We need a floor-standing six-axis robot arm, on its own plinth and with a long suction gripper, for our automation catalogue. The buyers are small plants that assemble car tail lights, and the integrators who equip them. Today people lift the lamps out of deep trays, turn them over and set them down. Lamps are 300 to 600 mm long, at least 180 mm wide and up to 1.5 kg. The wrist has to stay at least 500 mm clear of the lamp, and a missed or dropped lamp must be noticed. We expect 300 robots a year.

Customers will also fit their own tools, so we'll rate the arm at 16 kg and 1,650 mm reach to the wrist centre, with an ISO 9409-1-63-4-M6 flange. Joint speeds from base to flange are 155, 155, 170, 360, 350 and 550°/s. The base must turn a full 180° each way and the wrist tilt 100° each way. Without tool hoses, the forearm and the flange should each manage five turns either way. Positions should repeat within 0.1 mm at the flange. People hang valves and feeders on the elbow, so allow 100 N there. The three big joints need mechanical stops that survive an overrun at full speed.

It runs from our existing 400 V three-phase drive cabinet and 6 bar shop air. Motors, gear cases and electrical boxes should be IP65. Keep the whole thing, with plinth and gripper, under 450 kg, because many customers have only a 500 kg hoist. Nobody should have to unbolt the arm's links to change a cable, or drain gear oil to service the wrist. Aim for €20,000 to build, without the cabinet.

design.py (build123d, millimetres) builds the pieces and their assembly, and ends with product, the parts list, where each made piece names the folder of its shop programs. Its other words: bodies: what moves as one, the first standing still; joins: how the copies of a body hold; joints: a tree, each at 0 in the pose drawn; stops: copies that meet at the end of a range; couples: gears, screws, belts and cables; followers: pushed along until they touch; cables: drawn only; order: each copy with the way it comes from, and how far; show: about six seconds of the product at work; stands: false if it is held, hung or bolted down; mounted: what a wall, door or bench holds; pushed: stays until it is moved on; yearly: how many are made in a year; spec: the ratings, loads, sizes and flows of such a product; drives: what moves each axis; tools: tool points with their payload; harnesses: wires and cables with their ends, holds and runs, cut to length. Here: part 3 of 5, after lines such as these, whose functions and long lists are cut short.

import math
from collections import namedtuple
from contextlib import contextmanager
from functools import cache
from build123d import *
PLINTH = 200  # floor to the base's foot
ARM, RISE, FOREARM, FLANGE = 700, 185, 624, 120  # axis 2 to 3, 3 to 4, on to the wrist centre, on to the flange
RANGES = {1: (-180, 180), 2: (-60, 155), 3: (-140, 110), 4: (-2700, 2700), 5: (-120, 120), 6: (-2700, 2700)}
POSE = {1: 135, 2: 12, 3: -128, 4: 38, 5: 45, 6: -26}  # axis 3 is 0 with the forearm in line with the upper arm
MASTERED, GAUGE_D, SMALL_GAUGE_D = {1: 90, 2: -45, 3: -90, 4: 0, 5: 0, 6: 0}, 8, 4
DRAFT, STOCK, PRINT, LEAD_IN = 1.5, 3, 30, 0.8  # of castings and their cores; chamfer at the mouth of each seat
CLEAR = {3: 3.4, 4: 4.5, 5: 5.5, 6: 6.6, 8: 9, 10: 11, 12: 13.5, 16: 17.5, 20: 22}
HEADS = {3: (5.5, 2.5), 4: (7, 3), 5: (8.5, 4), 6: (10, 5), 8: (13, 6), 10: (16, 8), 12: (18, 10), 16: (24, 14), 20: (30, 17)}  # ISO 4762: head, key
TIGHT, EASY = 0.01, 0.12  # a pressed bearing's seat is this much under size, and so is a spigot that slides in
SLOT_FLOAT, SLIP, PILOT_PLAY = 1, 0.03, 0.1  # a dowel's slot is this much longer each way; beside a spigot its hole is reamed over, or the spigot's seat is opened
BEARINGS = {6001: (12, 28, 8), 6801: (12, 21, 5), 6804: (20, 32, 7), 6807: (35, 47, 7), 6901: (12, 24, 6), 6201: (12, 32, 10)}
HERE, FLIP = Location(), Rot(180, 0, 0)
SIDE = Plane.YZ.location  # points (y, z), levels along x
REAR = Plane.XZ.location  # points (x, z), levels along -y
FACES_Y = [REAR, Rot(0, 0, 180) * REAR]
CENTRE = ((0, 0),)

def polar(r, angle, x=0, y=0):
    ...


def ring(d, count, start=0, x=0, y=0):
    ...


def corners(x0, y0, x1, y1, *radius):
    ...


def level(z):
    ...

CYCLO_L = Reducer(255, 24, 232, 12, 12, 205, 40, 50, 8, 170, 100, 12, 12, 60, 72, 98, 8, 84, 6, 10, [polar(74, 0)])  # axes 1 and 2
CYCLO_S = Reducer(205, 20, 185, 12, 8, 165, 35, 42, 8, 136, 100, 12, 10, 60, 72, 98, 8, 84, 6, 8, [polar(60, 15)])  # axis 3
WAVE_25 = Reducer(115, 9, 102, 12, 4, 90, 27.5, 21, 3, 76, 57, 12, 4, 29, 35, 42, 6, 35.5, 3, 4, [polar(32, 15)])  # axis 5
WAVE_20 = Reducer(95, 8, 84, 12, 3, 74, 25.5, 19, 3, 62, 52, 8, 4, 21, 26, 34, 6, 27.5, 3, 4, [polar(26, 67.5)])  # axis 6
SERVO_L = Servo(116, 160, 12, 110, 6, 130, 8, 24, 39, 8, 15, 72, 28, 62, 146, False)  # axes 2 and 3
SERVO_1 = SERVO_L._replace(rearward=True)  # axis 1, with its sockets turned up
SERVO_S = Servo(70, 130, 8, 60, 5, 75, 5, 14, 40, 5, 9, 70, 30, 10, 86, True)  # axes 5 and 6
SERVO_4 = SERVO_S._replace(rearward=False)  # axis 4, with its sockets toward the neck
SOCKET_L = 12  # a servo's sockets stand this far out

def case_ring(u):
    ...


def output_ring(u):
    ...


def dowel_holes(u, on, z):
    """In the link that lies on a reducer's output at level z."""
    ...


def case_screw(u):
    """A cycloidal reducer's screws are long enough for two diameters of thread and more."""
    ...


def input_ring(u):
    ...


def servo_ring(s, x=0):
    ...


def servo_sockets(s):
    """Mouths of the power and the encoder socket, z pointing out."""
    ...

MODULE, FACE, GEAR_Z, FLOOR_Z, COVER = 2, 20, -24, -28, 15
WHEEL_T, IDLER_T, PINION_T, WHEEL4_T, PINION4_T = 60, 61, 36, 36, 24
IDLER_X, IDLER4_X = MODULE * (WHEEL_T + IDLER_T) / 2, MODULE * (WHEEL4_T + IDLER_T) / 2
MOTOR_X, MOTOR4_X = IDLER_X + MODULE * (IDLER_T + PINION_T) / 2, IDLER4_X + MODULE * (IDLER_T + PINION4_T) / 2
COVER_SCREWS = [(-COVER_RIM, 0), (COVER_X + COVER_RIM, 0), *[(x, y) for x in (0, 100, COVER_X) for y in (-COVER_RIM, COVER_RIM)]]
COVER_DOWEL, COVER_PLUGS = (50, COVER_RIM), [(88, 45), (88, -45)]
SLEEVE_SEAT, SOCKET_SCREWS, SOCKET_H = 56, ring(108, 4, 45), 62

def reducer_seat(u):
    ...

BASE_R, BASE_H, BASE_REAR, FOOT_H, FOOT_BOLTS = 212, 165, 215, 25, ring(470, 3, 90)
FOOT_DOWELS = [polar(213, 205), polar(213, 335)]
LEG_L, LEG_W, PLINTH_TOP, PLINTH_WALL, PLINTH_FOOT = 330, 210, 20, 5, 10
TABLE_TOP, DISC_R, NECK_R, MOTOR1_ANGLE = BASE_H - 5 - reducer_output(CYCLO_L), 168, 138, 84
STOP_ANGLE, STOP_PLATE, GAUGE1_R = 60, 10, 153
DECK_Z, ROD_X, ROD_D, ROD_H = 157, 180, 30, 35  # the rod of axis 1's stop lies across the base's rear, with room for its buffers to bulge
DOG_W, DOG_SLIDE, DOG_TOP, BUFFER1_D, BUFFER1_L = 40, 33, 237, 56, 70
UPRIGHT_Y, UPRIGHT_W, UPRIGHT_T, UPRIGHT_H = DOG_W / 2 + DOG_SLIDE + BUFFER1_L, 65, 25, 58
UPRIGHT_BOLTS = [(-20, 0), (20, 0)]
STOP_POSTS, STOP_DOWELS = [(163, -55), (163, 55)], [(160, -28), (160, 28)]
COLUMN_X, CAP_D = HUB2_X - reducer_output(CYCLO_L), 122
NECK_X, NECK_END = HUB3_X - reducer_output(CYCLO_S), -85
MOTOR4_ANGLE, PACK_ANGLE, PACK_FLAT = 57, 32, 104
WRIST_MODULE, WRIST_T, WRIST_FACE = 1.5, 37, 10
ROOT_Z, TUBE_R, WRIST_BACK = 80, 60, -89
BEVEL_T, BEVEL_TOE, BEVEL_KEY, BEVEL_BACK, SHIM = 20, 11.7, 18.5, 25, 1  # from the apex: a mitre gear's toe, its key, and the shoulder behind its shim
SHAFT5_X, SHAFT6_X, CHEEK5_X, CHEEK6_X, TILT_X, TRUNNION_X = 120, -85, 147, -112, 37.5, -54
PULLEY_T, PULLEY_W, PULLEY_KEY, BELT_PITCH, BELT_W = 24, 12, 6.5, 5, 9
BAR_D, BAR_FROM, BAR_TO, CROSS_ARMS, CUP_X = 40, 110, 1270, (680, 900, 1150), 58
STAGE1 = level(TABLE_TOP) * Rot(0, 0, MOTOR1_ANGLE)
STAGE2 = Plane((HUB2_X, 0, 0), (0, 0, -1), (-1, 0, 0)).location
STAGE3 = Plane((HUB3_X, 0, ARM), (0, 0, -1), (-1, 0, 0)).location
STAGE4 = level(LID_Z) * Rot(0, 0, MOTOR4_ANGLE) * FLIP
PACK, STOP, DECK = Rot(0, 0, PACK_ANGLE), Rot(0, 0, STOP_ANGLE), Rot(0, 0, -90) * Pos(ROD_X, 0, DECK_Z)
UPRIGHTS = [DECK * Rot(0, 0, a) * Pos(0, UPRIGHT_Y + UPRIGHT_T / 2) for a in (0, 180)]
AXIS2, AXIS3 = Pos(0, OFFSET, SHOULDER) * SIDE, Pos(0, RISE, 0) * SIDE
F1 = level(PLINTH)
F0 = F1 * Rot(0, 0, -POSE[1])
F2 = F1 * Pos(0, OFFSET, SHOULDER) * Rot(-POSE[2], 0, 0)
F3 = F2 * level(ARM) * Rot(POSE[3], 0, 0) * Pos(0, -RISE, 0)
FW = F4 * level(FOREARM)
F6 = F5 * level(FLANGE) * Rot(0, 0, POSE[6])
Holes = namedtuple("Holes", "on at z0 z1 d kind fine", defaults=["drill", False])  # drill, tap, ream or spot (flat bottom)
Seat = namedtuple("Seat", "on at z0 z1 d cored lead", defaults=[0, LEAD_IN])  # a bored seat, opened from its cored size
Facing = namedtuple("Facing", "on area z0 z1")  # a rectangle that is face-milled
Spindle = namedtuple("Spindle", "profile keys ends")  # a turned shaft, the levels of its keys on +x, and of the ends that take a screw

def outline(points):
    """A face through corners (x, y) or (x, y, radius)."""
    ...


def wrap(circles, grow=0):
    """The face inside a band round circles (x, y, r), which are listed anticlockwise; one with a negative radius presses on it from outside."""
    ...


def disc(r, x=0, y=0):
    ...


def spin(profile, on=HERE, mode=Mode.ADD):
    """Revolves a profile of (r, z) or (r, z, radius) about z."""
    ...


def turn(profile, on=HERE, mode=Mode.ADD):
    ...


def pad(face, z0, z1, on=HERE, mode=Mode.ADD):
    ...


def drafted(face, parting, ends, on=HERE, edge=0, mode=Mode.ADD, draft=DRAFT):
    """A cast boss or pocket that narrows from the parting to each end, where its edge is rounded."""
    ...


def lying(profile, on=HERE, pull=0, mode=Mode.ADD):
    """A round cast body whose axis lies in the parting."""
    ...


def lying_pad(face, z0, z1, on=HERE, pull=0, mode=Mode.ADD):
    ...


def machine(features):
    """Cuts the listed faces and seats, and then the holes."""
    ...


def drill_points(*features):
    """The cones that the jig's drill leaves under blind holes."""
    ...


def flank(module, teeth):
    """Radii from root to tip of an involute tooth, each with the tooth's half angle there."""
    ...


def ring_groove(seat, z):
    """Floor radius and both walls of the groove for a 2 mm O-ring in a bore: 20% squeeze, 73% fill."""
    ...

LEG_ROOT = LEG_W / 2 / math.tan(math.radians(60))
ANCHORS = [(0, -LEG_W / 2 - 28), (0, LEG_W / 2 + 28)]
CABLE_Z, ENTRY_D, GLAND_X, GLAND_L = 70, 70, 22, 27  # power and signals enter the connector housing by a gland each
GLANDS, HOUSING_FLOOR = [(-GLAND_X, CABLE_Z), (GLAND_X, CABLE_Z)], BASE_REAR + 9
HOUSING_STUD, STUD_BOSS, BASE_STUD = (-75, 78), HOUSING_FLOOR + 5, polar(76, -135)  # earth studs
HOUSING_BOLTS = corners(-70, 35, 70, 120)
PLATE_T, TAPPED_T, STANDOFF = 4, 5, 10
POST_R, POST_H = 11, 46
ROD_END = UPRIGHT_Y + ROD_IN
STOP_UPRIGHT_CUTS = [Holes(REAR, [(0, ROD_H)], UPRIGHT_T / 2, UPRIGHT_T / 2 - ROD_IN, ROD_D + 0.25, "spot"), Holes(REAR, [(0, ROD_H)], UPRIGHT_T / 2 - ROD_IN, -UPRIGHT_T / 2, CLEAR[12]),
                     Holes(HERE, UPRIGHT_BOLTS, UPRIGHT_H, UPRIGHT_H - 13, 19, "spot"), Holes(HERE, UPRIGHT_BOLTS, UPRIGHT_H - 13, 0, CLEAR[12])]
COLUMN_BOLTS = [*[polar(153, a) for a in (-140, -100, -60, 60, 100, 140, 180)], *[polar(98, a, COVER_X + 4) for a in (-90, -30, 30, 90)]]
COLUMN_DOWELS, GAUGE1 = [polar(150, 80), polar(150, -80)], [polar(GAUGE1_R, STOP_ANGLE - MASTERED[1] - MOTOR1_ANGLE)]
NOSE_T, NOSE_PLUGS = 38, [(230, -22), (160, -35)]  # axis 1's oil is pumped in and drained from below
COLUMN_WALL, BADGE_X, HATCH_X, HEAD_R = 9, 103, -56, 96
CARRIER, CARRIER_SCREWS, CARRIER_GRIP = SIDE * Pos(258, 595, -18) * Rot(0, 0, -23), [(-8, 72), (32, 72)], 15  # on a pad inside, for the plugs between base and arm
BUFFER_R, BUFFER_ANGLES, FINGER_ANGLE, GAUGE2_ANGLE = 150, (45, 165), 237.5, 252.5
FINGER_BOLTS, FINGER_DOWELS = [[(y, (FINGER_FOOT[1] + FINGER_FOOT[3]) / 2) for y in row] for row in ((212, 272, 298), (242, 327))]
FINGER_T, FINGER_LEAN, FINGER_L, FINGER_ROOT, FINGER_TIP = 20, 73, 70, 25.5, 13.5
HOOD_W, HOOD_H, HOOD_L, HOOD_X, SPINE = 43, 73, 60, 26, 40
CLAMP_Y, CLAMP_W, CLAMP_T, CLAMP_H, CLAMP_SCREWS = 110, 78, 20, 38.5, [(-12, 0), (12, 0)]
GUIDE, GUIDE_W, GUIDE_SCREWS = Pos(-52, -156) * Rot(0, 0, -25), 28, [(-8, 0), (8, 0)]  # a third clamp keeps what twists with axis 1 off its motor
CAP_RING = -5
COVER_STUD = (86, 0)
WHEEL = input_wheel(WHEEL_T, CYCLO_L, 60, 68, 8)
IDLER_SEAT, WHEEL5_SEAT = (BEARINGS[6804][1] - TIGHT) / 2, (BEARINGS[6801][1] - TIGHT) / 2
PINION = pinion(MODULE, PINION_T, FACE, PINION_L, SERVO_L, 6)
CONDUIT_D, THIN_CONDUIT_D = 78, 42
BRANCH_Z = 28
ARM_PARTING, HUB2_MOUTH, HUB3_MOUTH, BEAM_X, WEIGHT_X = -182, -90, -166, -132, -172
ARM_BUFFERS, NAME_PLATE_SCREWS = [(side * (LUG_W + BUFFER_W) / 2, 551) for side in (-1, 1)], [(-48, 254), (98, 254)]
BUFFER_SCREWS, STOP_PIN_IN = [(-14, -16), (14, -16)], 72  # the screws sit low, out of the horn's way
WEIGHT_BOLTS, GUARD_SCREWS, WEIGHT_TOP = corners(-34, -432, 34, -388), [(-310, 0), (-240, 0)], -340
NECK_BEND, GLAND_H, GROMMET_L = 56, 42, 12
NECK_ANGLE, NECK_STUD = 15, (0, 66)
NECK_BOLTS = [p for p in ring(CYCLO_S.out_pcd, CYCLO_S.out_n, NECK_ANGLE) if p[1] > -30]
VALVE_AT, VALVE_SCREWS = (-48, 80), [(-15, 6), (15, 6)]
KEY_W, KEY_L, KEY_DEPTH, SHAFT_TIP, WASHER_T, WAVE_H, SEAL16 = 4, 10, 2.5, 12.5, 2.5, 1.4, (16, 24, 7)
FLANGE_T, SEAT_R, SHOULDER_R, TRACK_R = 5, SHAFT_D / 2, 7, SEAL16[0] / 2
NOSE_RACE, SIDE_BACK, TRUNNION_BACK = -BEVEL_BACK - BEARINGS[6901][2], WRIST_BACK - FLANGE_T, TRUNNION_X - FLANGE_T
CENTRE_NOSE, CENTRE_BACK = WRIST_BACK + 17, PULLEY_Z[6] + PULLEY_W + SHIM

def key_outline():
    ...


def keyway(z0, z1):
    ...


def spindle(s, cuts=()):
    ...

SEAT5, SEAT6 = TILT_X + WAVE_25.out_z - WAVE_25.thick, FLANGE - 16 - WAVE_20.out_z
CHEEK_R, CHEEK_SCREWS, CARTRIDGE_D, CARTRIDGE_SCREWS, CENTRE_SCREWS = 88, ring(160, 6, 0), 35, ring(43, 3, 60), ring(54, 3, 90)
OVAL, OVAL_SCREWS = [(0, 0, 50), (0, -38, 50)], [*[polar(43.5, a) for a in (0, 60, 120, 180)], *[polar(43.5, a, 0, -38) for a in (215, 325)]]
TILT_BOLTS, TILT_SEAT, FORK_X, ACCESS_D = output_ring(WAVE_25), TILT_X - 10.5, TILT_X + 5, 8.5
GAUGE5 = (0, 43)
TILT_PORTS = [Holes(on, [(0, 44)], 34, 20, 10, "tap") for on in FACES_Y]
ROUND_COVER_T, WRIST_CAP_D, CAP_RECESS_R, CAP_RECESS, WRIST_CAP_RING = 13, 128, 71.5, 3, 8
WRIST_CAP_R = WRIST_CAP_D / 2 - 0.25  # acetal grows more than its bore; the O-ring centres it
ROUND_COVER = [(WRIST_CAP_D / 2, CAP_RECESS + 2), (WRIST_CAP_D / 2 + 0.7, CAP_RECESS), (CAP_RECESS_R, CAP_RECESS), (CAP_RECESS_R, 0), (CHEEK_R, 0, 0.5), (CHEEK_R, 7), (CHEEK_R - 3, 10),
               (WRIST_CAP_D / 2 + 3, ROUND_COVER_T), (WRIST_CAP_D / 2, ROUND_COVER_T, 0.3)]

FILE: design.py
ROUND_COVER_CUTS = [Holes(HERE, CHEEK_SCREWS, ROUND_COVER_T, 5, 8, "spot"), Holes(HERE, CHEEK_SCREWS, 5, 0, CLEAR[4])]
WRIST_CAP = [(0, ROUND_COVER_T - 5), (WRIST_CAP_D / 2 - 8, ROUND_COVER_T - 5), (WRIST_CAP_D / 2 - 8, 0.1), (CAP_RECESS_R - 0.5, 0.1, 0.5), (CAP_RECESS_R - 0.5, CAP_RECESS, 0.5),
             (WRIST_CAP_R, CAP_RECESS), (WRIST_CAP_R, ROUND_COVER_T + 3, 1.5), (0, ROUND_COVER_T + 3)]


@cache
def make_round_cover():
    with BuildPart() as cover:
        turn(ROUND_COVER)
        machine(ROUND_COVER_CUTS)
    return cover.part


@cache
def make_wrist_cap():
    r, z0, z1 = ring_groove(WRIST_CAP_D, WRIST_CAP_RING)
    with BuildPart() as cap:
        turn(WRIST_CAP)
        spin(corners(r, z0, WRIST_CAP_D, z1), mode=Mode.SUBTRACT)
    return cap.part


@cache
def make_oval_cover():
    with BuildPart() as cover:
        pad(wrap(OVAL), 0, 5)
        with Locations(*OVAL_SCREWS):
            Hole(CLEAR[4] / 2)
        with Locations(GAUGE5):
            Hole(GAUGE_D / 2 + 0.2)
    return cover.part


# Bearing cartridges: a 6901 is pressed into the nose, and the rear bearing slides on its wave washer
Cartridge = namedtuple("Cartridge", "profile cuts race back rear")
SLEEVE_R, CARTRIDGE_RING = CARTRIDGE_D / 2, WRIST_BACK + 9


def cartridge_form(nose, race, seat, back, rear, spots, seal=()):
    """nose: the corners of its front end. race, back: the levels behind its two bearings."""
    front, (bore, d, w), rim = (BEARINGS[6901][1] - TIGHT) / 2, BEARINGS[rear], round(math.hypot(*spots[0]), 1) + 4
    floor, flange = back + w + WAVE_H, seat - FLANGE_T
    boss = [(SLEEVE_R, flange), (SLEEVE_R, back, 0.5)] if back < flange else []
    inside = [(seal[1] / 2, floor, 0.3), (seal[1] / 2, floor + seal[2]), (10, floor + seal[2])] if seal else [(10, floor)]
    profile = [(10, race), (front, race), (front, nose[0][1], 0.3), *nose, (SLEEVE_R, seat), (rim, seat), (rim, flange, 0.5), *boss, (d / 2, back, 0.3), (d / 2, floor), *inside]
    return Cartridge(profile, [Holes(HERE, spots, flange, seat, CLEAR[4])], race, back, rear)


SIDE_CARTRIDGE = cartridge_form([(SLEEVE_R, -BEVEL_BACK, 0.8)], NOSE_RACE, WRIST_BACK, SIDE_BACK, 6001, CARTRIDGE_SCREWS, (*SEAL16[:2], SEAL16[2] + 0.5))
CENTRE_CARTRIDGE = cartridge_form([(SLEEVE_R, CENTRE_NOSE, 0.8)], CENTRE_NOSE - BEARINGS[6901][2], WRIST_BACK, CENTRE_BACK, 6001, CENTRE_SCREWS)
TRUNNION = cartridge_form([(SLEEVE_R - 1.5, 4 - BEVEL_BACK), (SLEEVE_R, -BEVEL_BACK)], NOSE_RACE, TRUNNION_X, TRUNNION_BACK, 6901, CARTRIDGE_SCREWS)  # its cone leads into the lip seal, DIN 3760


def cartridge(c, groove=()):
    with BuildPart() as sleeve:
        turn(c.profile)
        if groove:
            spin(corners(groove[0], groove[1], CARTRIDGE_D, groove[2]), mode=Mode.SUBTRACT)
        machine(c.cuts)
    return sleeve.part


@cache
def make_side_cartridge():
    return cartridge(SIDE_CARTRIDGE, ring_groove(CARTRIDGE_D, CARTRIDGE_RING))


@cache
def make_centre_cartridge():
    return cartridge(CENTRE_CARTRIDGE)


@cache
def make_trunnion():
    return cartridge(TRUNNION)


STUB_T, STUB5_Z, STUB6_Z = 3, SHAFT5_X - (SEAT5 + WAVE_25.thick + WAVE_25.depth + WAVE_25.in_l), SEAT6 - WAVE_20.depth - WAVE_20.in_l


def stub_form(u, face):
    """Carries a mitre gear, apex at z = 0, on a strain-wave unit's input"""
    neck = [(9, BEVEL_BACK), (9, face - STUB_T)] if face - STUB_T > BEVEL_BACK else []
    profile = [(0, SHAFT_TIP), (SEAT_R, SHAFT_TIP, 0.5), (SEAT_R, BEVEL_BACK), *neck, (u.in_d / 2, face - STUB_T), (u.in_d / 2, face), (u.bore / 2 - 0.01, face), (u.bore / 2 - 0.01, face + 6, 0.5), (0, face + 6)]
    return Spindle(profile, [BEVEL_KEY], [SHAFT_TIP]), [Holes(HERE, input_ring(u), face, face - STUB_T, CLEAR[3])]


@cache
def make_input_stub_5():
    return spindle(*stub_form(WAVE_25, STUB5_Z))


@cache
def make_input_stub_6():
    return spindle(*stub_form(WAVE_20, STUB6_Z))


TILTING_HOUSING_CUTS = [
    Facing(HERE, (-52, -52, 52, 52), SEAT6 + 4, SEAT6), Seat(HERE, CENTRE, SEAT6, SEAT6 - WAVE_20.depth - 1, WAVE_20.body, 40), Holes(HERE, case_ring(WAVE_20), SEAT6, SEAT6 - 7, 3, "tap"),
    Facing(SIDE, (-45, -45, 45, 68), TILT_X + 7, TILT_X + 2), Seat(SIDE, CENTRE, TILT_X + 2, TILT_X, WAVE_25.out_d, 36, 0.5),
    Facing(SIDE, (-45, -45, 45, 68), -TILT_X - 7, -TILT_X - 2), Seat(SIDE, CENTRE, -TILT_X - 2, -TILT_X + 12, 47 - TIGHT, 40, 0.5),
    Holes(SIDE, TILT_BOLTS, -TILT_X - 2, TILT_SEAT, 7.5, "spot"), Holes(SIDE, TILT_BOLTS, TILT_X, TILT_SEAT, CLEAR[4]), dowel_holes(WAVE_25, SIDE * level(TILT_X) * FLIP, 0),
    Holes(SIDE, [GAUGE5], -TILT_X - 2, -TILT_X + 9, GAUGE_D, "ream"), *[Holes(f.on, f.at, 42, f.z0, 14, "spot") for f in TILT_PORTS], *TILT_PORTS,
    Holes(FACES_Y[1], [(0, SEAT6 - 6)], 47.5, 42.5, SMALL_GAUGE_D, "ream")]


@cache
def tilting_housing_body():
    with BuildPart() as housing:
        lying_pad(wrap([(0, 0, 41), (*GAUGE5, 9)]), -TILT_X - 5, TILT_X + 5, SIDE)
        lying([(0, 0), (33, 0), (35, 42, 10), (41, 53, 10), (41, 66, 3), (47.5, 73, 2), (47.5, SEAT6 + STOCK), (0, SEAT6 + STOCK)], pull=90)
    return housing.part


@cache
def tilting_housing_core():
    with BuildPart() as core:
        lying_pad(disc(21), -70, 70, SIDE)
        lying([(0, 0), (20, 0), (22, SEAT6 - 24), (34, SEAT6 - 24), (34, SEAT6 + 30), (0, SEAT6 + 30)], pull=90)
    return core.part


@cache
def make_tilting_housing():
    with BuildPart() as housing:
        add(tilting_housing_body())
        add(tilting_housing_core(), mode=Mode.SUBTRACT)
        machine(TILTING_HOUSING_CUTS)
    return housing.part


# ISO 9409-1-63-4-M6: pitch circle 63, four M6, pin 6 H7, recess 40 H7, rim 80 h8
TOOL_SCREWS, TOOL_PIN, OUTPUT6 = ring(63, 4, 45), [(31.5, 0)], Rot(0, 0, 22.5)
TOOL_FLANGE = [(0, -16), (WAVE_20.out_d / 2, -16), (WAVE_20.out_d / 2, -18, 0.5), (40, -18, 0.5), (40, 0, 0.8), (20, 0, 0.5), (20, -6), (0, -6)]
TOOL_FLANGE_CUTS = [Holes(HERE, TOOL_SCREWS, 0, -10, 6, "tap"), Holes(HERE, TOOL_PIN, 0, -10, 6, "ream"),
                    Holes(OUTPUT6, output_ring(WAVE_20), 0, -5, 8, "spot"), Holes(OUTPUT6, output_ring(WAVE_20), -5, -16, CLEAR[4]),
                    Holes(OUTPUT6, WAVE_20.pins, 0, -16, WAVE_20.pin, "ream"), Holes(FACES_Y[1], [(0, -9)], 40, 35, SMALL_GAUGE_D, "ream")]


@cache
def make_tool_flange():
    with BuildPart() as flange:
        turn(TOOL_FLANGE)
        machine(TOOL_FLANGE_CUTS)
        drill_points(TOOL_FLANGE_CUTS[-1])
    return flange.part


# ---------------------------------------------------------------- gripper: hoses take the ejector's vacuum from cross arm to cross arm
BAR_BORE, BAR_SCREWS, CROSS_T = BAR_D - 4, [(0, BAR_FROM + 12), (0, BAR_FROM + 36)], 20
GRIPPER_ADAPTER = [(0, -5), (19.98, -5, 0.8), (19.98, 0), (40, 0, 0.5), (40, 12, 1), (25, 12), (25, BAR_FROM, 2), (BAR_BORE / 2 - 0.1, BAR_FROM), (BAR_BORE / 2 - 0.1, BAR_FROM + 48, 1), (0, BAR_FROM + 48)]
GRIPPER_ADAPTER_CUTS = [Holes(HERE, TOOL_SCREWS, 0, 12, CLEAR[6]), Holes(HERE, TOOL_PIN, 0, 12, 6 + SLIP, "ream"), Holes(REAR, BAR_SCREWS, BAR_BORE / 2, 2, 6, "tap")]
EJECTOR_THREAD = Holes(REAR, [(0, -9)], BAR_BORE / 2, 6, 6)
EJECTOR_SCREW = (0, BAR_TO + EJECTOR_THREAD.at[0][1])
GRIPPER_BAR_CUTS = [Holes(REAR, [*BAR_SCREWS, EJECTOR_SCREW], BAR_D / 2, 14, CLEAR[6]), Holes(SIDE, [(0, z + CROSS_T / 2) for z in CROSS_ARMS], BAR_D / 2, -BAR_D / 2, 6)]
CROSS_END, CROSS_FACE, CUP_PORTS = CUP_X + 20, 47, [(-CUP_X, CROSS_T / 2), (CUP_X, CROSS_T / 2)]
HOSE_PORT, EAR, PINCH = (32, 30), 11, [(-33, CROSS_T / 2)]
GALLERY = [(HOSE_PORT[1], CROSS_T / 2)]
CROSS_ARM_CUTS = [*[f for s in (-1, 1) for f in (Holes(SIDE, GALLERY, s * CROSS_END, 0, 8.5), Holes(SIDE, GALLERY, s * CROSS_END, s * (CROSS_END - 13), 10, "tap"))],
                  Holes(REAR, CUP_PORTS, -CROSS_FACE, 14 - CROSS_FACE, 10, "tap"), Holes(HERE, [HOSE_PORT], CROSS_T, 0, 10, "tap"),
                  Holes(SIDE, PINCH, EAR, 1, CLEAR[6]), Holes(SIDE, PINCH, -EAR, -1, 6, "tap")]


@cache
def make_gripper_adapter():
    with BuildPart() as adapter:
        turn(GRIPPER_ADAPTER)
        machine(GRIPPER_ADAPTER_CUTS)
    return adapter.part


@cache
def make_gripper_bar():
    with BuildPart() as tube:
        spin(corners(BAR_BORE / 2, BAR_FROM, BAR_D / 2, BAR_TO))
        machine(GRIPPER_BAR_CUTS)
    return tube.part


@cache
def make_cross_arm():
    with BuildPart() as arm:
        with BuildSketch():
            Circle(26)
            add(outline(corners(-CROSS_END, 21, CROSS_END, CROSS_FACE)))
            add(outline(corners(-EAR, -42, EAR, 0, 3)))
            Circle(BAR_D / 2 + 0.1, mode=Mode.SUBTRACT)
            add(outline(corners(-1, -45, 1, 0)), mode=Mode.SUBTRACT)  # the clamp's slit
        extrude(amount=CROSS_T)
        machine(CROSS_ARM_CUTS)
    return arm.part


# ---------------------------------------------------------------- bought parts
def cord(d):
    return 3 if d > 150 else 2


def reducer_ring(u):
    """The level of the O-ring, on the spigot that sits in the housing."""
    return u.thick + 3.5 if u is WAVE_25 else -6


def reducer_case(u):
    r, z, thick = (u.body - EASY) / 2, reducer_ring(u), cord(u.body)
    with BuildPart() as case:
        turn([(u.shaft / 2 + 0.05, -u.depth), (r, -u.depth, 1), (r, 0), (u.od / 2, 0, 0.5), (u.od / 2, u.thick, 0.5), (r, u.thick),
              (r, u.out_z - u.proud, 1), (u.out_d / 2 + 0.05, u.out_z - u.proud), (u.out_d / 2 + 0.05, 2), (u.shaft / 2 + 0.05, 2)])
        spin(corners(u.body / 2 - 0.8 * thick, z - 0.68 * thick, u.body, z + 0.68 * thick), mode=Mode.SUBTRACT)
        machine([Holes(HERE, case_ring(u), u.thick, 0, CLEAR[u.m])])
    return case.part


def output_threads(u):
    return Holes(HERE, output_ring(u), u.out_z, u.out_z - 2.25 * u.out_m, u.out_m)


def input_threads(u):
    return Holes(HERE, input_ring(u), -u.depth - u.in_l, -u.depth - 0.1, u.in_m)


def reducer_output_flange(u):
    with BuildPart() as flange:
        turn([(u.shaft / 2 + 0.3, 2.1), (u.out_d / 2, 2.1), (u.out_d / 2, u.out_z - u.proud), ((u.out_d - EASY) / 2, u.out_z - u.proud), ((u.out_d - EASY) / 2, u.out_z, 0.6), (u.shaft / 2 + 0.3, u.out_z)])
        machine([output_threads(u), Holes(HERE, u.pins, u.out_z, u.out_z - 1.5 * u.pin, u.pin)])
    return flange.part


def reducer_input(u):
    with BuildPart() as tube:
        turn([(u.bore / 2, -u.depth - u.in_l), (u.in_d / 2, -u.depth - u.in_l, 0.4), (u.in_d / 2, -u.depth - 0.1), (u.shaft / 2, -u.depth - 0.1), (u.shaft / 2, u.out_z - 2), (u.bore / 2, u.out_z - 2)])
        machine([input_threads(u)])
    return tube.part


def servo_stator(s):
    half, notch = s.square / 2, s.pcd / 2 / math.sqrt(2) - s.m - 0.5
    with BuildPart() as motor:
        pad(outline(corners(-half, -half, half, half, 1.8 * s.m)), 0, s.length - 12)
        pad(outline(corners(8 - half, 8 - half, half - 8, half - 8, half / 2)), s.length - 12, s.length)  # encoder cap
        for a in range(0, 360, 90):
            pad(outline(corners(notch, notch, 2 * half, 2 * half, s.m)), s.flange, s.length, Rot(0, 0, a), Mode.SUBTRACT)
            for y in (-0.3 * half, 0, 0.3 * half) if a != 90 else ():  # cooling grooves
                pad(outline(corners(half - 2, y - 2, half, y + 2)), s.flange + 4, s.length - 45, Rot(0, 0, a), Mode.SUBTRACT)
        drafted(outline(corners(-s.box_w / 2, s.box_from, s.box_w / 2, s.box_to, 6)), 1 - half, [-half - s.box_h], REAR, 3)
        lid = corners(-s.box_w / 2, s.box_from, s.box_w / 2, s.box_to)
        pad(outline(lid) - outline(corners(2 - s.box_w / 2, s.box_from + 2, s.box_w / 2 - 2, s.box_to - 2, 5)), 3.5 - half - s.box_h, 4.5 - half - s.box_h, REAR, Mode.SUBTRACT)  # the lid's seam and screws
        for spot in corners(9 - s.box_w / 2, s.box_from + 9, s.box_w / 2 - 9, s.box_to - 9):
            pad(disc(3.5, *spot) - disc(2.7, *spot), -half - s.box_h, 2 - half - s.box_h, REAR, Mode.SUBTRACT)
            pad(outline(ring(2.9, 6, 0, *spot)), -half - s.box_h, 2 - half - s.box_h, REAR, Mode.SUBTRACT)
        r = s.spigot / 2
        turn([(0, 0), (r, 0), (r, -1), (r - 1.6, -1), (r - 1.6, -3.7), (r, -3.7), (r, -s.spigot_l, 0.5), (0, -s.spigot_l)])
        for mouth, d in zip(servo_sockets(s), (17, 12)):
            pad(disc(d / 2), -SOCKET_L - 2, 0, mouth)
        spin([(0, -s.spigot_l), (s.shaft / 2 + 0.03, -s.spigot_l), (s.shaft / 2 + 0.03, 19.9), (half / 2 + 0.5, 19.9), (half / 2 + 0.5, s.length - 54.9), (0, s.length - 54.9)], mode=Mode.SUBTRACT)
        machine([Holes(HERE, servo_ring(s), s.flange, 0, CLEAR[s.m])])
    return motor.part


def servo_rotor(s):
    with BuildPart() as rotor:
        turn([(0, -s.shaft_l), (s.shaft / 2, -s.shaft_l, 0.8), (s.shaft / 2, 20), (s.square / 4, 20), (s.square / 4, s.length - 55), (0, s.length - 55)])
        pad(outline(corners(0, -s.key / 2, s.key_top, s.key / 2)), 1 - s.shaft_l, -10)
    return rotor.part


def bearing_ring(number, outer):
    bore, d, w = BEARINGS[number]
    play = 0.03 if outer else 0
    split, floor = (bore / 2 + share * (d - bore) + play for share in (0.16, 0.11))
    track = [(split, 0), (split, w / 3 + play), (floor, w / 3 + play), (floor, 2 * w / 3 - play), (split, 2 * w / 3 - play), (split, w)]
    with BuildPart() as race:
        turn([(d / 2, 0, 0.3), (d / 2, w, 0.3), *track[::-1]] if outer else [(bore / 2, 0), *track, (bore / 2, w)])
    return race.part


def lip_seal(bore, d, w):
    r, h = bore / 2, (d - bore) / 2
    with BuildPart() as seal:
        spin([(r + a * h, b * w) for a, b in ((0.25, 0), (1, 0), (1, 0.9), (0.93, 1), (0.72, 1), (0.72, 0.28), (0.42, 0.28), (0.42, 0.95), (0.25, 0.95), (0, 0.72), (0.25, 0.28))])
    return seal.part


def o_ring(seat):
    with BuildPart() as seal:
        Torus(seat / 2 - 0.3 * cord(seat), cord(seat) / 2)
    return seal.part


def hexagon(key, z0, z1, mode=Mode.SUBTRACT):
    pad(outline(ring(key / math.cos(math.pi / 6), 6)), z0, z1, mode=mode)


def cap_screw(m, length):
    head, key = HEADS[m]
    with BuildPart() as screw:
        turn([(0, -length), (m / 2, -length), (m / 2, 0), (head / 2, 0), (head / 2, m, m / 10), (0, m)])
        hexagon(key, 0.45 * m, m)
    return screw.part


def make_button_screw():
    with BuildPart() as screw:
        spin([(0, -10), (2, -10), (2, 0), (3.8, 0), (3.8, 0.4), (2.9, 1.7, 3), (1.7, 2.2), (0, 2.2)])
        hexagon(2.5, 0.7, 2.2)
    return screw.part


def hex_bolt(length):
    with BuildPart() as bolt:
        pad(disc(3), -length, 0)
        hexagon(10, 0, 4, Mode.ADD)
    return bolt.part


def make_anchor():
    """With its washer and nut."""
    with BuildPart() as anchor:
        turn([(0, -PLINTH_FOOT), (8, -PLINTH_FOOT), (8, 0), (15, 0), (15, 3), (8, 3), (8, 32, 1.5), (0, 32)])
        hexagon(24, 3, 18, Mode.ADD)
    return anchor.part


def set_screw(m, length):
    with BuildPart() as screw:
        turn([(0, -length), (m / 2, -length, m / 6), (m / 2, 0), (0, 0)])
        hexagon(m / 2, -length / 2.5, 0)
    return screw.part


def screw_plug(m, length, head):
    with BuildPart() as plug:
        turn([(0, -length), (m / 2, -length), (m / 2, 0), (head / 2, 0), (head / 2, 4, 0.8), (0, 4)])
        hexagon(m / 2, -1, 4)
    return plug.part


def make_hoist_plug():
    with BuildPart() as plug:
        turn([(0, -12), (8, -12), (8, 0), (14, 0), (14, 8, 1), (0, 8)])
        hexagon(17, 8, 20, Mode.ADD)
    return plug.part


def dowel(d, length):
    with BuildPart() as pin:
        turn([(0, 0), (d / 2, 0, d / 10), (d / 2, length, d / 10), (0, length)])
    return pin.part


def stopper(d, length):
    with BuildPart() as plug:
        turn([(0, 0), (d / 2, 0, 0.5), (d / 2, length, 0.5), (0, length)])
    return plug.part


def bush(bore, d, length):
    with BuildPart() as sleeve:
        spin(corners(bore / 2, 0, d / 2, length))
    return sleeve.part


def make_shoulder_buffer():
    with BuildPart() as buffer:
        turn([(9.8, 0), (14, 0), (14, 30, 2), (0, 30), (0, 28), (9.8, 28)])
    return buffer.part


def make_buffer_sleeve():
    with BuildPart() as sleeve:
        turn([(4.2, 0), (6, 0), (6, 8), (7.5, 8), (7.5, 10), (4.2, 10)])
    return sleeve.part


def make_dog_point_screw():
    with BuildPart() as screw:
        turn([(0, -8), (1.2, -8), (1.2, -6), (2, -6), (2, 0), (0, 0)])
        hexagon(2, -2.5, 0)
    return screw.part


def make_mitre_gear():
    """Its apex is at the origin, and a tooth on +x."""
    m, slant = WRIST_MODULE, math.sqrt(0.5)
    cone = m * BEVEL_T / 2 / slant
    toe, (root, side) = 1 - 6 / cone, flank(m, BEVEL_T / slant)
    heel = lambda r, y=0: Vector(r * slant, y, (2 * cone - r) * slant)
    section = [(root - 0.8, side[0][1]), *side[::2]]
    tooth = [heel(*polar(r, sign * (h - 0.15))) for sign in (1, -1) for r, h in section[::sign]]
    rim = heel(root)
    with BuildPart() as wheel:
        spin([(SEAT_R, BEVEL_TOE), (rim.X * toe, BEVEL_TOE), (rim.X + 0.2, rim.Z + 0.25), (12, 18), (11, 18), (11, BEVEL_BACK - SHIM), (SEAT_R, BEVEL_BACK - SHIM)])
        with PolarLocations(0, BEVEL_T):
            add(Solid.make_loft([Wire.make_polygon([p * k for p in tooth]) for k in (toe + 0.02, 1)], True))
        keyway(0, BEVEL_BACK)
    return wheel.part


BELT_R = PULLEY_T * BELT_PITCH / (2 * math.pi)
CENTRE_PULLEY_SCREWS = [Holes(Rot(0, 0, a) * SIDE, [(0, 24)], 15, 9, 4) for a in (0, 90)]


def pulley(hub):
    """Its teeth lie between two flanges."""
    with BuildPart() as wheel:
        spin(hub)
        spin([(11, 0), (21, 0), (21, 1), (BELT_R - 0.57, 1), (BELT_R - 0.57, PULLEY_W - 1), (21, PULLEY_W - 1), (21, PULLEY_W), (11, PULLEY_W)])
        with BuildSketch(Plane.XY.offset(1)):
            with PolarLocations(BELT_R, PULLEY_T):
                SlotOverall(5.6, 3.5)
        extrude(amount=PULLEY_W - 2, mode=Mode.SUBTRACT)
    return wheel.part


def make_pulley():
    with BuildPart() as wheel:
        add(pulley(corners(SEAT_R, 0, 12, PULLEY_W)))
        keyway(0, PULLEY_W)
    return wheel.part


def make_centre_pulley():
    with BuildPart() as wheel:
        add(pulley([(WHEEL5_SEAT, 0), (15, 0), (15, 30), (10, 30), (10, 10), (WHEEL5_SEAT, 10)]))
        machine(CENTRE_PULLEY_SCREWS)
    return wheel.part


def make_key():
    with BuildPart() as key:
        pad(key_outline(), 0, KEY_W)
    return key.part


def wave_washer(bore, d):
    """With three waves, at its working height."""
    sheet = 0.3
    rims = [Edge.make_spline([(*polar(size / 2, a), (WAVE_H - sheet) / 2 * (1 + math.cos(math.radians(3 * a)))) for a in range(0, 360, 10)], periodic=True) for size in (bore, d)]
    with BuildPart() as washer:
        extrude(Face.make_surface_from_curves(*rims), amount=sheet, dir=UP)
    return washer.part


def timing_belt(x0, x1, roller):
    """Round the pulleys at x0 and x1, with the tension roller on its back."""
    back, tooth = 1.2, [(-1.6, -0.55), (-1.25, -1.7), (-0.5, -2.4), (0.5, -2.4), (1.25, -1.7), (1.6, -0.55)]
    wheels = [(x0, 0, BELT_R), (*roller, -BEARINGS[6201][1] / 2 - back), (x1, 0, BELT_R)]
    line = wrap(wheels).outer_wire()
    count, groove = round(line.length / BELT_PITCH), line.param_at_point(polar(BELT_R, 180 + HALF_TOOTH, x0))
    stations = [((groove + (k + u / BELT_PITCH) / count) % 1, h) for k in range(count) for u, h in tooth]
    teeth = Wire.make_polygon([line @ t + (line % t).cross(Vector(UP)) * h for t, h in stations])
    with BuildPart() as belt:
        pad(Face(wrap(wheels, back).outer_wire(), [teeth]), -BELT_W / 2, BELT_W / 2)
    return belt.part


FLOW_VALVE_L = 16
FLOW_VALVE_THREAD = Holes(HERE, CENTRE, FLOW_VALVE_L, 3, 10)


def make_flow_valve():
    """Its ball shuts off a cup that finds nothing to hold, so that the others keep their vacuum. A plain nipple has the same outside."""
    with BuildPart() as valve:
        pad(disc(5), -8, 0)
        hexagon(17, 0, FLOW_VALVE_L, Mode.ADD)
        machine([FLOW_VALVE_THREAD, Holes(HERE, CENTRE, 3, -8, 4)])
    return valve.part


def make_suction_cup():
    with BuildPart() as cup:
        spin([(2, -10), (5, -10), (5, 0), (8, 0), (8, 6), (4.5, 6), (4.5, 22), (11, 22), (11, 28), (19, 34), (11, 40), (20, 50), (18, 50), (8, 40), (2, 28)])
    return cup.part


VACUUM_PORT = Rot(0, 0, math.degrees(math.atan2(*HOSE_PORT[::-1]))) * Pos(22, 0, 26) * SIDE


def make_ejector():
    """Air comes in at its tip and leaves by the silencer, opposite the vacuum port."""
    r = BAR_BORE / 2 - 0.2
    with BuildPart() as ejector:
        turn([(0, -20), (r, -20, 1), (r, 0), (BAR_D / 2, 0), (BAR_D / 2, 42, 2), (7, 42), (7, 58, 1), (0, 58)])
        pad(disc(6), -6, 0, VACUUM_PORT)
        pad(disc(7), -56, -38, level(-14) * VACUUM_PORT)
        machine([EJECTOR_THREAD, Holes(HERE, CENTRE, 58, 10, 8), Holes(VACUUM_PORT, CENTRE, 0, -22, 6), Holes(level(-14) * VACUUM_PORT, CENTRE, -56, -22, 7)])
    return ejector.part


def make_earth_stud():
    with BuildPart() as earth:
        turn([(0, -5), (2.5, -5), (2.5, 0), (5, 0), (5, 1), (0, 1)])
        hexagon(8, 1, 4.5, Mode.ADD)
    return earth.part


TOOL_HOSE, SENSE_HOSE = 8, 4


def hose_tie(r):
    """A band round a tube and the hoses that lie on its +x side."""
    held = [(0, 0, r + 0.05), (r + TOOL_HOSE / 2 + 0.2, 0, TOOL_HOSE / 2 + 0.6)]
    with BuildPart() as tie:
        pad(wrap(held, 1.2) - wrap(held), -2.4, 2.4)
    return tie.part


def make_conduit_band():
    r = CONDUIT_D / 2
    with BuildPart() as band:
        spin(corners(r, -4.5, r + 1.5, 4.5))
        pad(outline(corners(r + 0.8, -6, r + 8, 6, 1)), -6, 6)
    return band.part


def make_valve():
    with BuildPart() as valve:
        pad(outline(corners(-22, -12, 22, 12, 2)), 0, 18)
        pad(outline(corners(-11, -36, 11, -11, 2)), 0, 22)
        machine([Holes(HERE, VALVE_SCREWS, 18, 0, CLEAR[4])])
    return valve.part


CLAMP_THREADS, GUIDE_THREADS = Holes(HERE, CLAMP_SCREWS, 0, 12, 6), Holes(HERE, GUIDE_SCREWS, 0, 12, 6)
POWER, SIGNALS, AIR = range(3)  # each has its own bore in clamps and grommets
CLAMP_BORES, GUIDE_BORES = [(HOOD_X, CLAMP_H, 11.5), (-HOOD_X, CLAMP_H, 10), (0, CLAMP_H, 6)], [(0, CLAMP_H, 11.5), (0, 21, 10.2)]
Grommet = namedtuple("Grommet", "d spots bores")
GROMMETS = {"Shoulder": Grommet(67, ring(20, 3, -90), (9.2, 8.5, 6)), "Fork": Grommet(67, ring(20, 3, 90), (9.2, 8.5, 6)), "Neck": Grommet(57.2, ring(20, 3, -90), (8, 7.5, 6)),
            "Rear": Grommet(30, ring(13, 2, -90), (6.2, 6)), "Branch": Grommet(34, ring(14, 2), (6.8, 4.5)), "Top": Grommet(34, ring(14, 2), (5, 4.5))}


def cable_clamp(width, inserts, bores):
    with BuildPart() as clamp:
        pad(outline(corners(-width / 2, -CLAMP_T / 2, width / 2, CLAMP_T / 2, 4)), 0, CLAMP_H + 13)
        machine([inserts, *[Holes(REAR, [(x, z)], CLAMP_T / 2, -CLAMP_T / 2, d) for x, z, d in bores]])
    return clamp.part


def make_grommet(name):
    g = GROMMETS[name]
    with BuildPart() as plug:
        pad(disc(g.d / 2), 0, GROMMET_L)
        machine([Holes(HERE, [spot], GROMMET_L, 0, d) for spot, d in zip(g.spots, g.bores)])
    return plug.part


def make_cable_gland():
    with BuildPart() as gland:
        turn([(0, -8), (12.5, -8, 0.8), (12.5, 0), (13, 0), (13, GLAND_L, 3), (0, GLAND_L)])
        for z0, z1 in ((0, 5), (10, GLAND_L - 5)):
            hexagon(29, z0, z1, Mode.ADD)
        turn([(0, -8), (10, -8), (9, -6), (9, GLAND_L - 12), (5.75, GLAND_L - 12), (5.75, GLAND_L), (0, GLAND_L)], mode=Mode.SUBTRACT)
    return gland.part


def make_plug_strap():
    """One turn round the carrier's spine keeps it there, and the second goes round the plugs."""
    x = HOOD_X + HOOD_W / 2
    half = [(SPINE / 2, 0, 0.1), (x, TAPPED_T + CLAMP_H - HOOD_H / 2, 0.5), (x, TAPPED_T + CLAMP_H + HOOD_H / 2, 0.5)]
    held = half + [(-a, b, r) for a, b, r in half[::-1]]
    with BuildPart() as strap:
        for turn_round in (corners(-SPINE / 2, 0, SPINE / 2, TAPPED_T, 0.1), held):
            pad(wrap(turn_round, 1.5) - wrap(turn_round), -6, 6, REAR)
    return strap.part


def bulkhead(m, d, length, bore, floor):
    with BuildPart() as fitting:
        turn([(0, -6), (m / 2, -6), (m / 2, 0), (d / 2, 0), (d / 2, length, 0.5), (0, length)])
        hexagon(m + 3, 0, 5, Mode.ADD)
        pad(disc(bore / 2), floor, length, mode=Mode.SUBTRACT)
    return fitting.part


def make_battery_holder():
    with BuildPart() as holder:
        turn([(0, -8), (8, -8), (8, 0), (16, 0), (16, 52), (17.5, 52), (17.5, 66, 1.5), (0, 66)])
    return holder.part


def make_hose_fitting():
    with BuildPart() as fitting:
        add(bulkhead(10, 12.5, 22, 6, -6))
        pad(disc(TOOL_HOSE / 2), 8, 22, mode=Mode.SUBTRACT)
    return fitting.part

# ---------------------------------------------------------------- assembly, in the order of the shop
# Every screw but the earth studs goes in with medium thread locker, which also closes the threads that run through a wall.
# The milled joints of the gear cases and of the wrist are closed with liquid gasket, which isn't drawn
# The spur gears, at up to 14.4 m/s, are splashed by synthetic oil ISO VG 68, which fills a third of the rooms of axes 1 to 4.
# The motor barrel takes 1.9 litres, four fifths of its room, so that its gears still dip when the forearm points down.
# The mitre gears, at 7 m/s, dip in semi-fluid grease NLGI 00, which fills half of their rooms. Each room is filled at one plug while another is out.
# Each mitre gear's shim is chosen from 0.7 to 1.3, in steps of 0.05, for its contact mark and 0.05 to 0.1 of backlash.
# Most grommets, lip seals, rubber plugs and dowels are drawn at the size of their seats, without their oversize
HALF_TOOTH = 180 / BEVEL_T
UP, DOWN = (0, 0, 1), (0, 0, -1)
PLACES, BODIES, JOINS, JOINTS, COUPLES, STEPS = {}, {"base": []}, [], [], [], [[]]


def point(frame, *p):
    return [round(v, 3) for v in (frame * Pos(*p or (0, 0, 0))).position]


def heading(frame, way=UP):
    return [round(v, 6) for v in (frame * Pos(*way)).position - frame.position]


def seated(on, spots, z, way=1):
    return [on * Pos(*spot, z) * (HERE if way > 0 else FLIP) for spot in spots]


def copy(piece, body, place):
    PLACES.setdefault(piece, []).append(place)
    BODIES.setdefault(body, []).append(f"{piece}-{len(PLACES[piece])}")
    return BODIES[body][-1]


def put(names, frame, way, travel):
    STEPS[-1].append({"put": list(names), "from": heading(frame, way), "travel": travel})


def fit(piece, body, places, way=UP, travel=60, to=None, by="press"):
    """Puts copies in place along their own axis "way", and joins each to another."""
    places = places if isinstance(places, list) else [places]
    names = [copy(piece, body, place) for place in places]
    put(names, places[0], way, travel)
    JOINS.extend([name, to, by] for name in names if to)
    return names[0]


def screws(m, length, body, on, spots, z, way=1, travel=15):
    return fit(f"Screw M{m}x{length}", body, seated(on, spots, z, way), travel=length + travel)


def deep_screws(m, length, body, on, spots, z, way=1, spread=(1, 1), run=300):
    """Screws between flanges: the driver comes in beside the link, and then has this straight run along the screw's axis."""
    for spot, place in zip(spots, seated(on, spots, z, way)):
        outward = Vector(spot[0] * spread[0], spot[1] * spread[1]).normalized() * 200
        STEPS[-1].append({"put": [copy(f"Screw M{m}x{length}", body, place)], "path": [heading(place, (0, 0, run)), heading(on, tuple(outward))]})


@contextmanager
def aside(name, frame, way=UP, travel=100, path=None):
    STEPS.append([])
    yield
    steps = STEPS.pop()
    STEPS[-1].append({"group": name, "steps": steps})
    if path:
        STEPS[-1].append({"put": ["@" + name], "path": path})
    else:
        put(["@" + name], frame, way, travel)


def hinge(name, on, moves, frame, axis=UP, **more):
    JOINTS.append({"name": name, "type": "hinge", "on": on, "moves": moves, "at": point(frame), "axis": heading(frame, axis), **more})


def geared(body, on, frame, drive, between, **how):
    hinge(body, on, body, frame)
    COUPLES.append({"follows": body, "drive": drive, "between": list(between), **how})


def bearing(number, inner_body, outer_body, place, way, housing=None, travel=30):
    """Without a housing to be pressed into, its outer ring slides."""
    rings = copy(f"Bearing {number} inner", inner_body, place), copy(f"Bearing {number} outer", outer_body, place)
    put(rings, place, way, travel)
    if housing:
        JOINS.append([rings[1], housing, "press"])
    return rings[0]


def output_dowel(u, body, output, link, proud=1.5):
    """It is pressed into the bare link, so that no press bears on the reducer's bearing, and stands this many diameters proud."""
    fit(f"Dowel {u.pin}x{(1.5 + proud) * u.pin:g}", body, seated(output, u.pins, u.out_z - proud * u.pin), DOWN, to=link)


def reducer(n, name, u, ratio, place, case_body, output_body, way=UP, turned=HERE):
    """ratio: turns of the input in its case to a turn of the axis."""
    parts = [copy(f"{name} case", case_body, place), copy(f"{name} output", output_body, place * turned), copy(f"{name} input", f"input {n}", place)]
    with aside(f"reducer {n}", place, way, 130):
        put(parts, place, way, 130)
        fit(f"O-ring {u.body}", case_body, place * level(reducer_ring(u)), DOWN if way == UP else UP)
    geared(f"input {n}", case_body, place, f"axis {n}", parts[2:0:-1], ratio=ratio, unit=True)


def link_dowel(n, u, on, body, casting):
    output_dowel(u, body, on * level(reducer_seat(u)) * FLIP * OUTPUT_TURNS[n], casting)


def idler(n, body, on, housing, wheel, teeth):
    pin = fit("Idler pin", body, on, to=housing)
    with aside(f"idler {n}", on, travel=60):
        name = fit("Idler", f"idler {n}", on * level(GEAR_Z))
        for z, way in ((GEAR_Z, DOWN), (GEAR_Z + FACE - 7, UP)):
            JOINS.append([bearing(6804, body, f"idler {n}", on * level(z), way, name), pin, "press"])
    fit("Spacer ring", body, on * level(GEAR_Z + FACE))
    geared(f"idler {n}", body, on, f"input {n}", (name, wheel), ratio=teeth / IDLER_T)
    return name


def servo(n, s, body, flange, box, key, name, g, on_shaft, mate, drive, ratio):
    """A motor with its pinion; box and key are the angles of its terminal box and of its shaft's key."""
    size, rotor, shaft_end, screw = {SERVO_1: "Turret", SERVO_L: "Main", SERVO_4: "Elbow", SERVO_S: "Wrist"}[s], f"rotor {n}", flange * Rot(0, 0, key), g.cuts[0]
    with aside(f"motor {n}", flange, travel=60):
        MOTORS[n] = copy(f"{size} servo", body, flange * Rot(0, 0, box)), copy(f"{size} servo rotor", rotor, shaft_end), [flange * Rot(0, 0, box) * mouth for mouth in servo_sockets(s)]
        put(MOTORS[n][:2], flange, UP, 60)
        fit(f"O-ring {s.spigot}", body, flange * level(-2.35), DOWN)
        wheel = fit(name, rotor, shaft_end * on_shaft, heading(on_shaft, DOWN))
        length = screw.z0 - s.key_top - (screw.d > 4)
        fit(f"Set screw M{screw.d}x{length}", rotor, seated(shaft_end * on_shaft * SIDE, screw.at, s.key_top + length), travel=15)
    screws(s.m, s.flange + 8, body, flange, servo_ring(s), s.flange, travel=s.length + 20)
    geared(rotor, body, flange, drive, (wheel, mate), ratio=ratio)


def earth_stud(name, body, on, spot, z, way=1):
    EARTH[name] = fit("Earth stud", body, seated(on, [spot], z, way)), PLACES["Earth stud"][-1]


def main_drive(n, name, u, ratio, on, housing, body, output_body, box):
    """Cycloidal reducer, gear stage, cover, cable sleeve and motor of axis 1, 2 or 3."""
    unit = on * level(reducer_seat(u)) * FLIP
    reducer(n, name, u, ratio, unit, body, output_body, turned=OUTPUT_TURNS[n])
    screws(u.m, case_screw(u), body, unit, case_ring(u), u.thick)
    wheel = fit("Input wheel", f"input {n}", on * level(GEAR_Z))
    screws(6, 18, f"input {n}", on, input_ring(u), GEAR_Z + WHEEL.cuts[0].z1)
    fit("Lip seal 55", f"input {n}", on * level(GEAR_Z + FACE - 8), to=wheel)
    middle = idler(n, body, on * Pos(IDLER_X, 0), housing, wheel, WHEEL_T)
    fit("Dowel 6x16", body, seated(on, [COVER_DOWEL], -8), to=housing)
    with aside(f"gear cover {n}", on, travel=150):  # the sleeve enters its seal in plain sight, with the cover still 100 above the case
        cover = fit("Gear cover", body, on)
        fit("Cable sleeve", body, on, travel=150, to=cover)
    screws(6, 20, body, on, COVER_SCREWS, COVER - 6)
    fit("Oil plug", body, seated(on, COVER_PLUGS, COVER))
    fit("Sealing cap", body, on * Pos(IDLER_X, 0, COVER - 5), to=cover)
    if n < 3:
        earth_stud(body, body, on, COVER_STUD, COVER)
    servo(n, SERVO_1 if n == 1 else SERVO_L, body, on * Pos(MOTOR_X, 0, COVER), box, 180 / PINION_T, "Pinion", PINION, level(GEAR_Z - COVER), middle, f"idler {n}", -IDLER_T / PINION_T)


def sealed_cap(piece, body, place, housing):
    with aside(piece.lower(), place, travel=60):
        JOINS.append([fit(piece, body, place), housing, "press"])
        fit(f"O-ring {CAP_D}", body, place * level(CAP_RING), DOWN)


def end_screw(body, face):
    fit("End washer", body, face)
    screws(4, 12, body, face, CENTRE, WASHER_T)


def keyed(piece, body, place, key, back, spacers):
    """A hub that goes on from -z, after the spacers behind it and its key."""
    for k, length in enumerate(spacers):
        fit("Shim" if length == SHIM else f"Shaft spacer {length}", body, place * level(back + sum(spacers[k + 1:])), DOWN)
    STEPS[-1].append({"put": [copy("Key", body, place * SIDE * Pos(0, key, SEAT_R - KEY_DEPTH))], "path": [heading(place, (KEY_W, 0, 0)), heading(place, (0, 0, -100))]})
    return fit(piece, body, place, DOWN)


def mitre(body, place, shims=1):
    name = keyed("Mitre gear", body, place, BEVEL_KEY, BEVEL_BACK - SHIM, [SHIM] * shims)
    end_screw(body, place * level(BEVEL_TOE) * FLIP)
    return name


def cartridge_set(piece, c, shaft_piece, body, on, turned):
    """A cartridge with its seals, bearings and shaft, and a mitre gear at its nose."""
    bore, d, w = BEARINGS[c.rear]
    housing = fit(piece, "forearm", on)
    if c is SIDE_CARTRIDGE:
        fit(f"O-ring {CARTRIDGE_D}", "forearm", on * level(CARTRIDGE_RING))
        fit("Lip seal 16", "forearm", on * level(c.back + w + WAVE_H + 0.5), DOWN, to=housing)
    with aside(f"{body} with its gear", on, travel=120):
        bar = fit(shaft_piece, body, turned)
        JOINS.append([bearing(6901, body, "forearm", on * level(c.race), UP, housing), bar, "press"])
        wheel = mitre(body, turned * FLIP)
    fit(f"Wave washer {d}", "forearm", on * level(c.back + w), DOWN)
    JOINS.append([bearing(c.rear, body, "forearm", on * level(c.back), DOWN, travel=60), bar, "press"])
    return housing, wheel


MOTORS, EARTH, RATIOS = {}, {}, {1: 89, 2: 89, 3: 79, 4: 50, 5: 80, 6: 50}
OUTPUT_TURNS = {1: Rot(0, 0, MOTOR1_ANGLE + POSE[1]), 2: Rot(0, 0, POSE[2]), 3: Rot(0, 0, POSE[3] + NECK_ANGLE),
                4: Rot(0, 0, POSE[4] - MOTOR4_ANGLE), 5: Rot(0, 0, -POSE[5]), 6: Rot(0, 0, POSE[6]) * OUTPUT6}
LINKS = ["base", "turret", "upper arm", "elbow", "forearm", "tilting housing", "tool flange"]
AXES = [(F1 * level(BASE_H), UP), (F2 * Pos(COLUMN_X, 0), (-1, 0, 0)), (F3 * Pos(NECK_X, RISE), (1, 0, 0)), (F3, UP), (FW, (1, 0, 0)), (F6, UP)]
for n, (frame, axis) in enumerate(AXES, 1):
    hinge(f"axis {n}", LINKS[n - 1], LINKS[n], frame, axis, range=[end - POSE[n] for end in RANGES[n]])

with aside("plinth", HERE):  # MAG-welded, upside down on its top plate
    top = fit("Plinth top", "base", F0 * level(-PLINTH_TOP))
    for leg in (F0 * level(-PLINTH) * Rot(0, 0, a) for a in (90, 210, 330)):
        start = LEG_L - round(LEG_L - LEG_ROOT)
        walls = [fit("Plinth side", "base", leg * Pos(start, y) * REAR, (0, -1, 0), to=top, by="weld") for y in (PLINTH_WALL - LEG_W / 2, LEG_W / 2)]
        walls.append(fit("Plinth end", "base", leg * Pos(LEG_L - PLINTH_WALL, -LEG_W / 2) * SIDE, (0, -1, 0), to=top, by="weld"))
        foot = fit("Plinth foot", "base", leg * Pos(LEG_L - 35, 0), DOWN)
        JOINS.extend([[foot, wall, "weld"] for wall in walls] + [[walls[2], wall, "weld"] for wall in walls[:2]])
fit("Anchor", "base", [place for foot in PLACES["Plinth foot"] for place in seated(foot, ANCHORS, PLINTH_FOOT)], travel=PLINTH + 20)
fit("Dowel 10x30", "base", seated(F0, FOOT_DOWELS, -16), to=top)

S1, S2, S3, S4 = F1 * STAGE1, F2 * STAGE2, F2 * STAGE3, F3 * STAGE4
ROD, BACK, NECK, PLUGS = F0 * DECK * level(ROD_H) * REAR, F0 * REAR, F3 * AXIS3 * level(NECK_END), F1 * CARRIER * level(TAPPED_T)
with aside("base and turret", F1):
    table = fit("Turntable", "turret", F1)
    main_drive(1, "Large cycloidal reducer", CYCLO_L, -RATIOS[1], S1, table, "turret", "base", -90)
    fit("Flush plug", "turret", seated(S1, NOSE_PLUGS, -NOSE_T, -1))
    with aside("column", F1, path=[[0, 0, 30], heading(S1, (20, 0, 0)), [0, 0, 200]]):
        column = fit("Column", "turret", F1)
        link_dowel(2, CYCLO_L, S2, "turret", column)
        fit("Dowel 6x16", "turret", seated(S1, COLUMN_DOWELS, -8), DOWN, to=column)
        with aside("plug carrier", F1, path=[heading(PLUGS, (0, 0, 8)), heading(PLUGS, (0, -300, 0)), [0, 0, -200]]):
            fit("Plug carrier", "turret", F1 * CARRIER)
            fit("Cable clamp", "turret", seated(PLUGS, [(0, -CLAMP_Y), (0, CLAMP_Y)], 0))
            for place in PLACES["Cable clamp"]:
                screws(6, 16, "turret", place, CLAMP_SCREWS, -TAPPED_T, -1)
            fit("Guide clamp", "turret", PLUGS * GUIDE)
            screws(6, 16, "turret", PLUGS * GUIDE, GUIDE_SCREWS, -TAPPED_T, -1)
        screws(8, 20, "turret", F1 * CARRIER, CARRIER_SCREWS, -CARRIER_GRIP, -1)
    screws(10, 25, "turret", S1, COLUMN_BOLTS, -14, -1)
    fit("Dowel 16x40", "turret", seated(F1 * SIDE, FINGER_DOWELS, HATCH_X - FINGER_T), DOWN, to=column)
    fit("Stop finger", "turret", F1 * SIDE * level(HATCH_X - FINGER_T), DOWN)
    screws(12, 40, "turret", F1 * SIDE, FINGER_BOLTS, HATCH_X - FINGER_T, -1)
    with aside("base", F0, DOWN):
        base = fit("Base", "base", F0)
        link_dowel(1, CYCLO_L, S1, "base", base)
        fit("Dowel 6x16", "base", seated(F0 * STOP, STOP_DOWELS, BASE_H - 8), to=base)
        fit("Stop plate", "base", F0 * STOP * level(BASE_H))
        fit("Stop post", "base", seated(F0 * STOP, STOP_POSTS, BASE_H + STOP_PLATE))
        screws(10, 70, "base", F0 * STOP, STOP_POSTS, BASE_H + STOP_PLATE + POST_H)
        with aside("stop", F0):
            rod = fit("Stop rod", "base", ROD)
            fit("Stop dog", "dog", F0 * DECK, (0, 1, 0), ROD_END + DOG_W)
            for on in (F0 * upright for upright in UPRIGHTS):
                fit("Turret buffer", "base", seated(on * REAR, [(0, ROD_H)], UPRIGHT_T / 2), DOWN, 100, rod)
                fit("Stop upright", "base", on, (0, 1, 0))
                screws(12, 50, "base", on * REAR, [(0, ROD_H)], -UPRIGHT_T / 2, -1)
        for upright in UPRIGHTS:
            screws(12, 65, "base", F0 * upright, UPRIGHT_BOLTS, STOP_UPRIGHT_CUTS[2].z1)
    screws(12, 40, "base", F0, output_ring(CYCLO_L), BASE_H - 25, -1)
    fit("Connector housing", "base", F0, (0, -1, 0))
    fit("Bonded seal", "base", seated(BACK, HOUSING_BOLTS, HOUSING_FLOOR), travel=240)
    screws(8, 25, "base", BACK, HOUSING_BOLTS, HOUSING_FLOOR + 1)
    earth_stud("base", "base", F0, BASE_STUD, BASE_H - 25, -1)
    earth_stud("housing", "base", BACK, HOUSING_STUD, STUD_BOSS)
    # The base's harnesses go in by the hatch, down axis 1 and into the connector housing, small ends first. The split glands close round their potted cuffs.
    fit("Cable gland", "base", seated(BACK, GLANDS, HOUSING_FLOOR), travel=240)
deep_screws(20, 45, "base", F0, FOOT_BOLTS, FOOT_H, run=160)
JOINTS.append({"name": "dog", "type": "slide", "on": "base", "moves": "dog", "at": point(ROD), "axis": heading(ROD), "range": [-DOG_SLIDE, DOG_SLIDE]})

with aside("upper arm", F2, (-1, 0, 0)):
    arm = fit("Upper arm", "upper arm", F2)
    main_drive(2, "Large cycloidal reducer", CYCLO_L, -RATIOS[2], S2, arm, "upper arm", "turret", 0)
    main_drive(3, "Small cycloidal reducer", CYCLO_S, -RATIOS[3], S3, arm, "upper arm", "elbow", 90)
    for stage, branch in ((S2, 90), (S3, -90)):
        fit("Conduit socket", "upper arm", stage * level(COVER) * Rot(0, 0, branch))
        screws(6, 16, "upper arm", stage, SOCKET_SCREWS, COVER + 8)
    for place in seated(F2 * SIDE, [polar(BUFFER_R, a) for a in BUFFER_ANGLES], HUB2_MOUTH):
        pin = fit("Stop pin", "upper arm", place * level(-STOP_PIN_IN), to=arm)
        fit("Shoulder buffer", "upper arm", place, to=pin)
    for place in seated(F2 * SIDE, ARM_BUFFERS, BEAM_X):
        cushion = fit("Elbow buffer", "upper arm", place)
        fit("Buffer sleeve", "upper arm", seated(place, BUFFER_SCREWS, 0), to=cushion)
        screws(8, 20, "upper arm", place, BUFFER_SCREWS, 10)
    fit("Name plate", "upper arm", F2 * SIDE * level(BEAM_X))
    fit("Button screw M4x10", "upper arm", seated(F2 * SIDE, NAME_PLATE_SCREWS, BEAM_X + 1.5), travel=25)  # low, so that the rear cover swings past
    with aside("counterweight", F2, (-1, 0, 0), 200):
        fit("Counterweight", "upper arm", F2)
        fit("Motor guard", "upper arm", F2 * level(WEIGHT_TOP))
        screws(6, 16, "upper arm", F2, GUARD_SCREWS, WEIGHT_TOP + PLATE_T)
    screws(12, 35, "upper arm", F2 * SIDE, WEIGHT_BOLTS, WEIGHT_X - 20, -1)
screws(12, 40, "turret", F1 * AXIS2, output_ring(CYCLO_L), COLUMN_X + 20)
with aside("elbow housing", F3, (1, 0, 0), 120):
    elbow = fit("Elbow housing", "elbow", F3)
    link_dowel(3, CYCLO_S, S3, "elbow", elbow)
screws(10, 80, "elbow", F3 * AXIS3, NECK_BOLTS, NECK_END - 6)
earth_stud("elbow", "elbow", F3 * AXIS3, NECK_STUD, NECK_END)

# The arm's harnesses go in by the hatch and through the hollow axes 2 and 3, motor plugs first; conduits and split grommets go on along the way.
# They come out the same way, and no link is unbolted for it.
for k, (piece, place) in enumerate(zip(("Branch grommet", "Top grommet"), PLACES["Conduit socket"]), 1):
    fit(piece, "upper arm", place * SIDE * Pos(0, BRANCH_Z, 36), to=f"Conduit socket-{k}")
fit("Shoulder grommet", "upper arm", S2 * level(COVER + SOCKET_H - 14), to="Thick conduit-1")
STEPS[-1].append({"put": [copy("Thick conduit", "upper arm", F2)], "in_place": "threaded"})
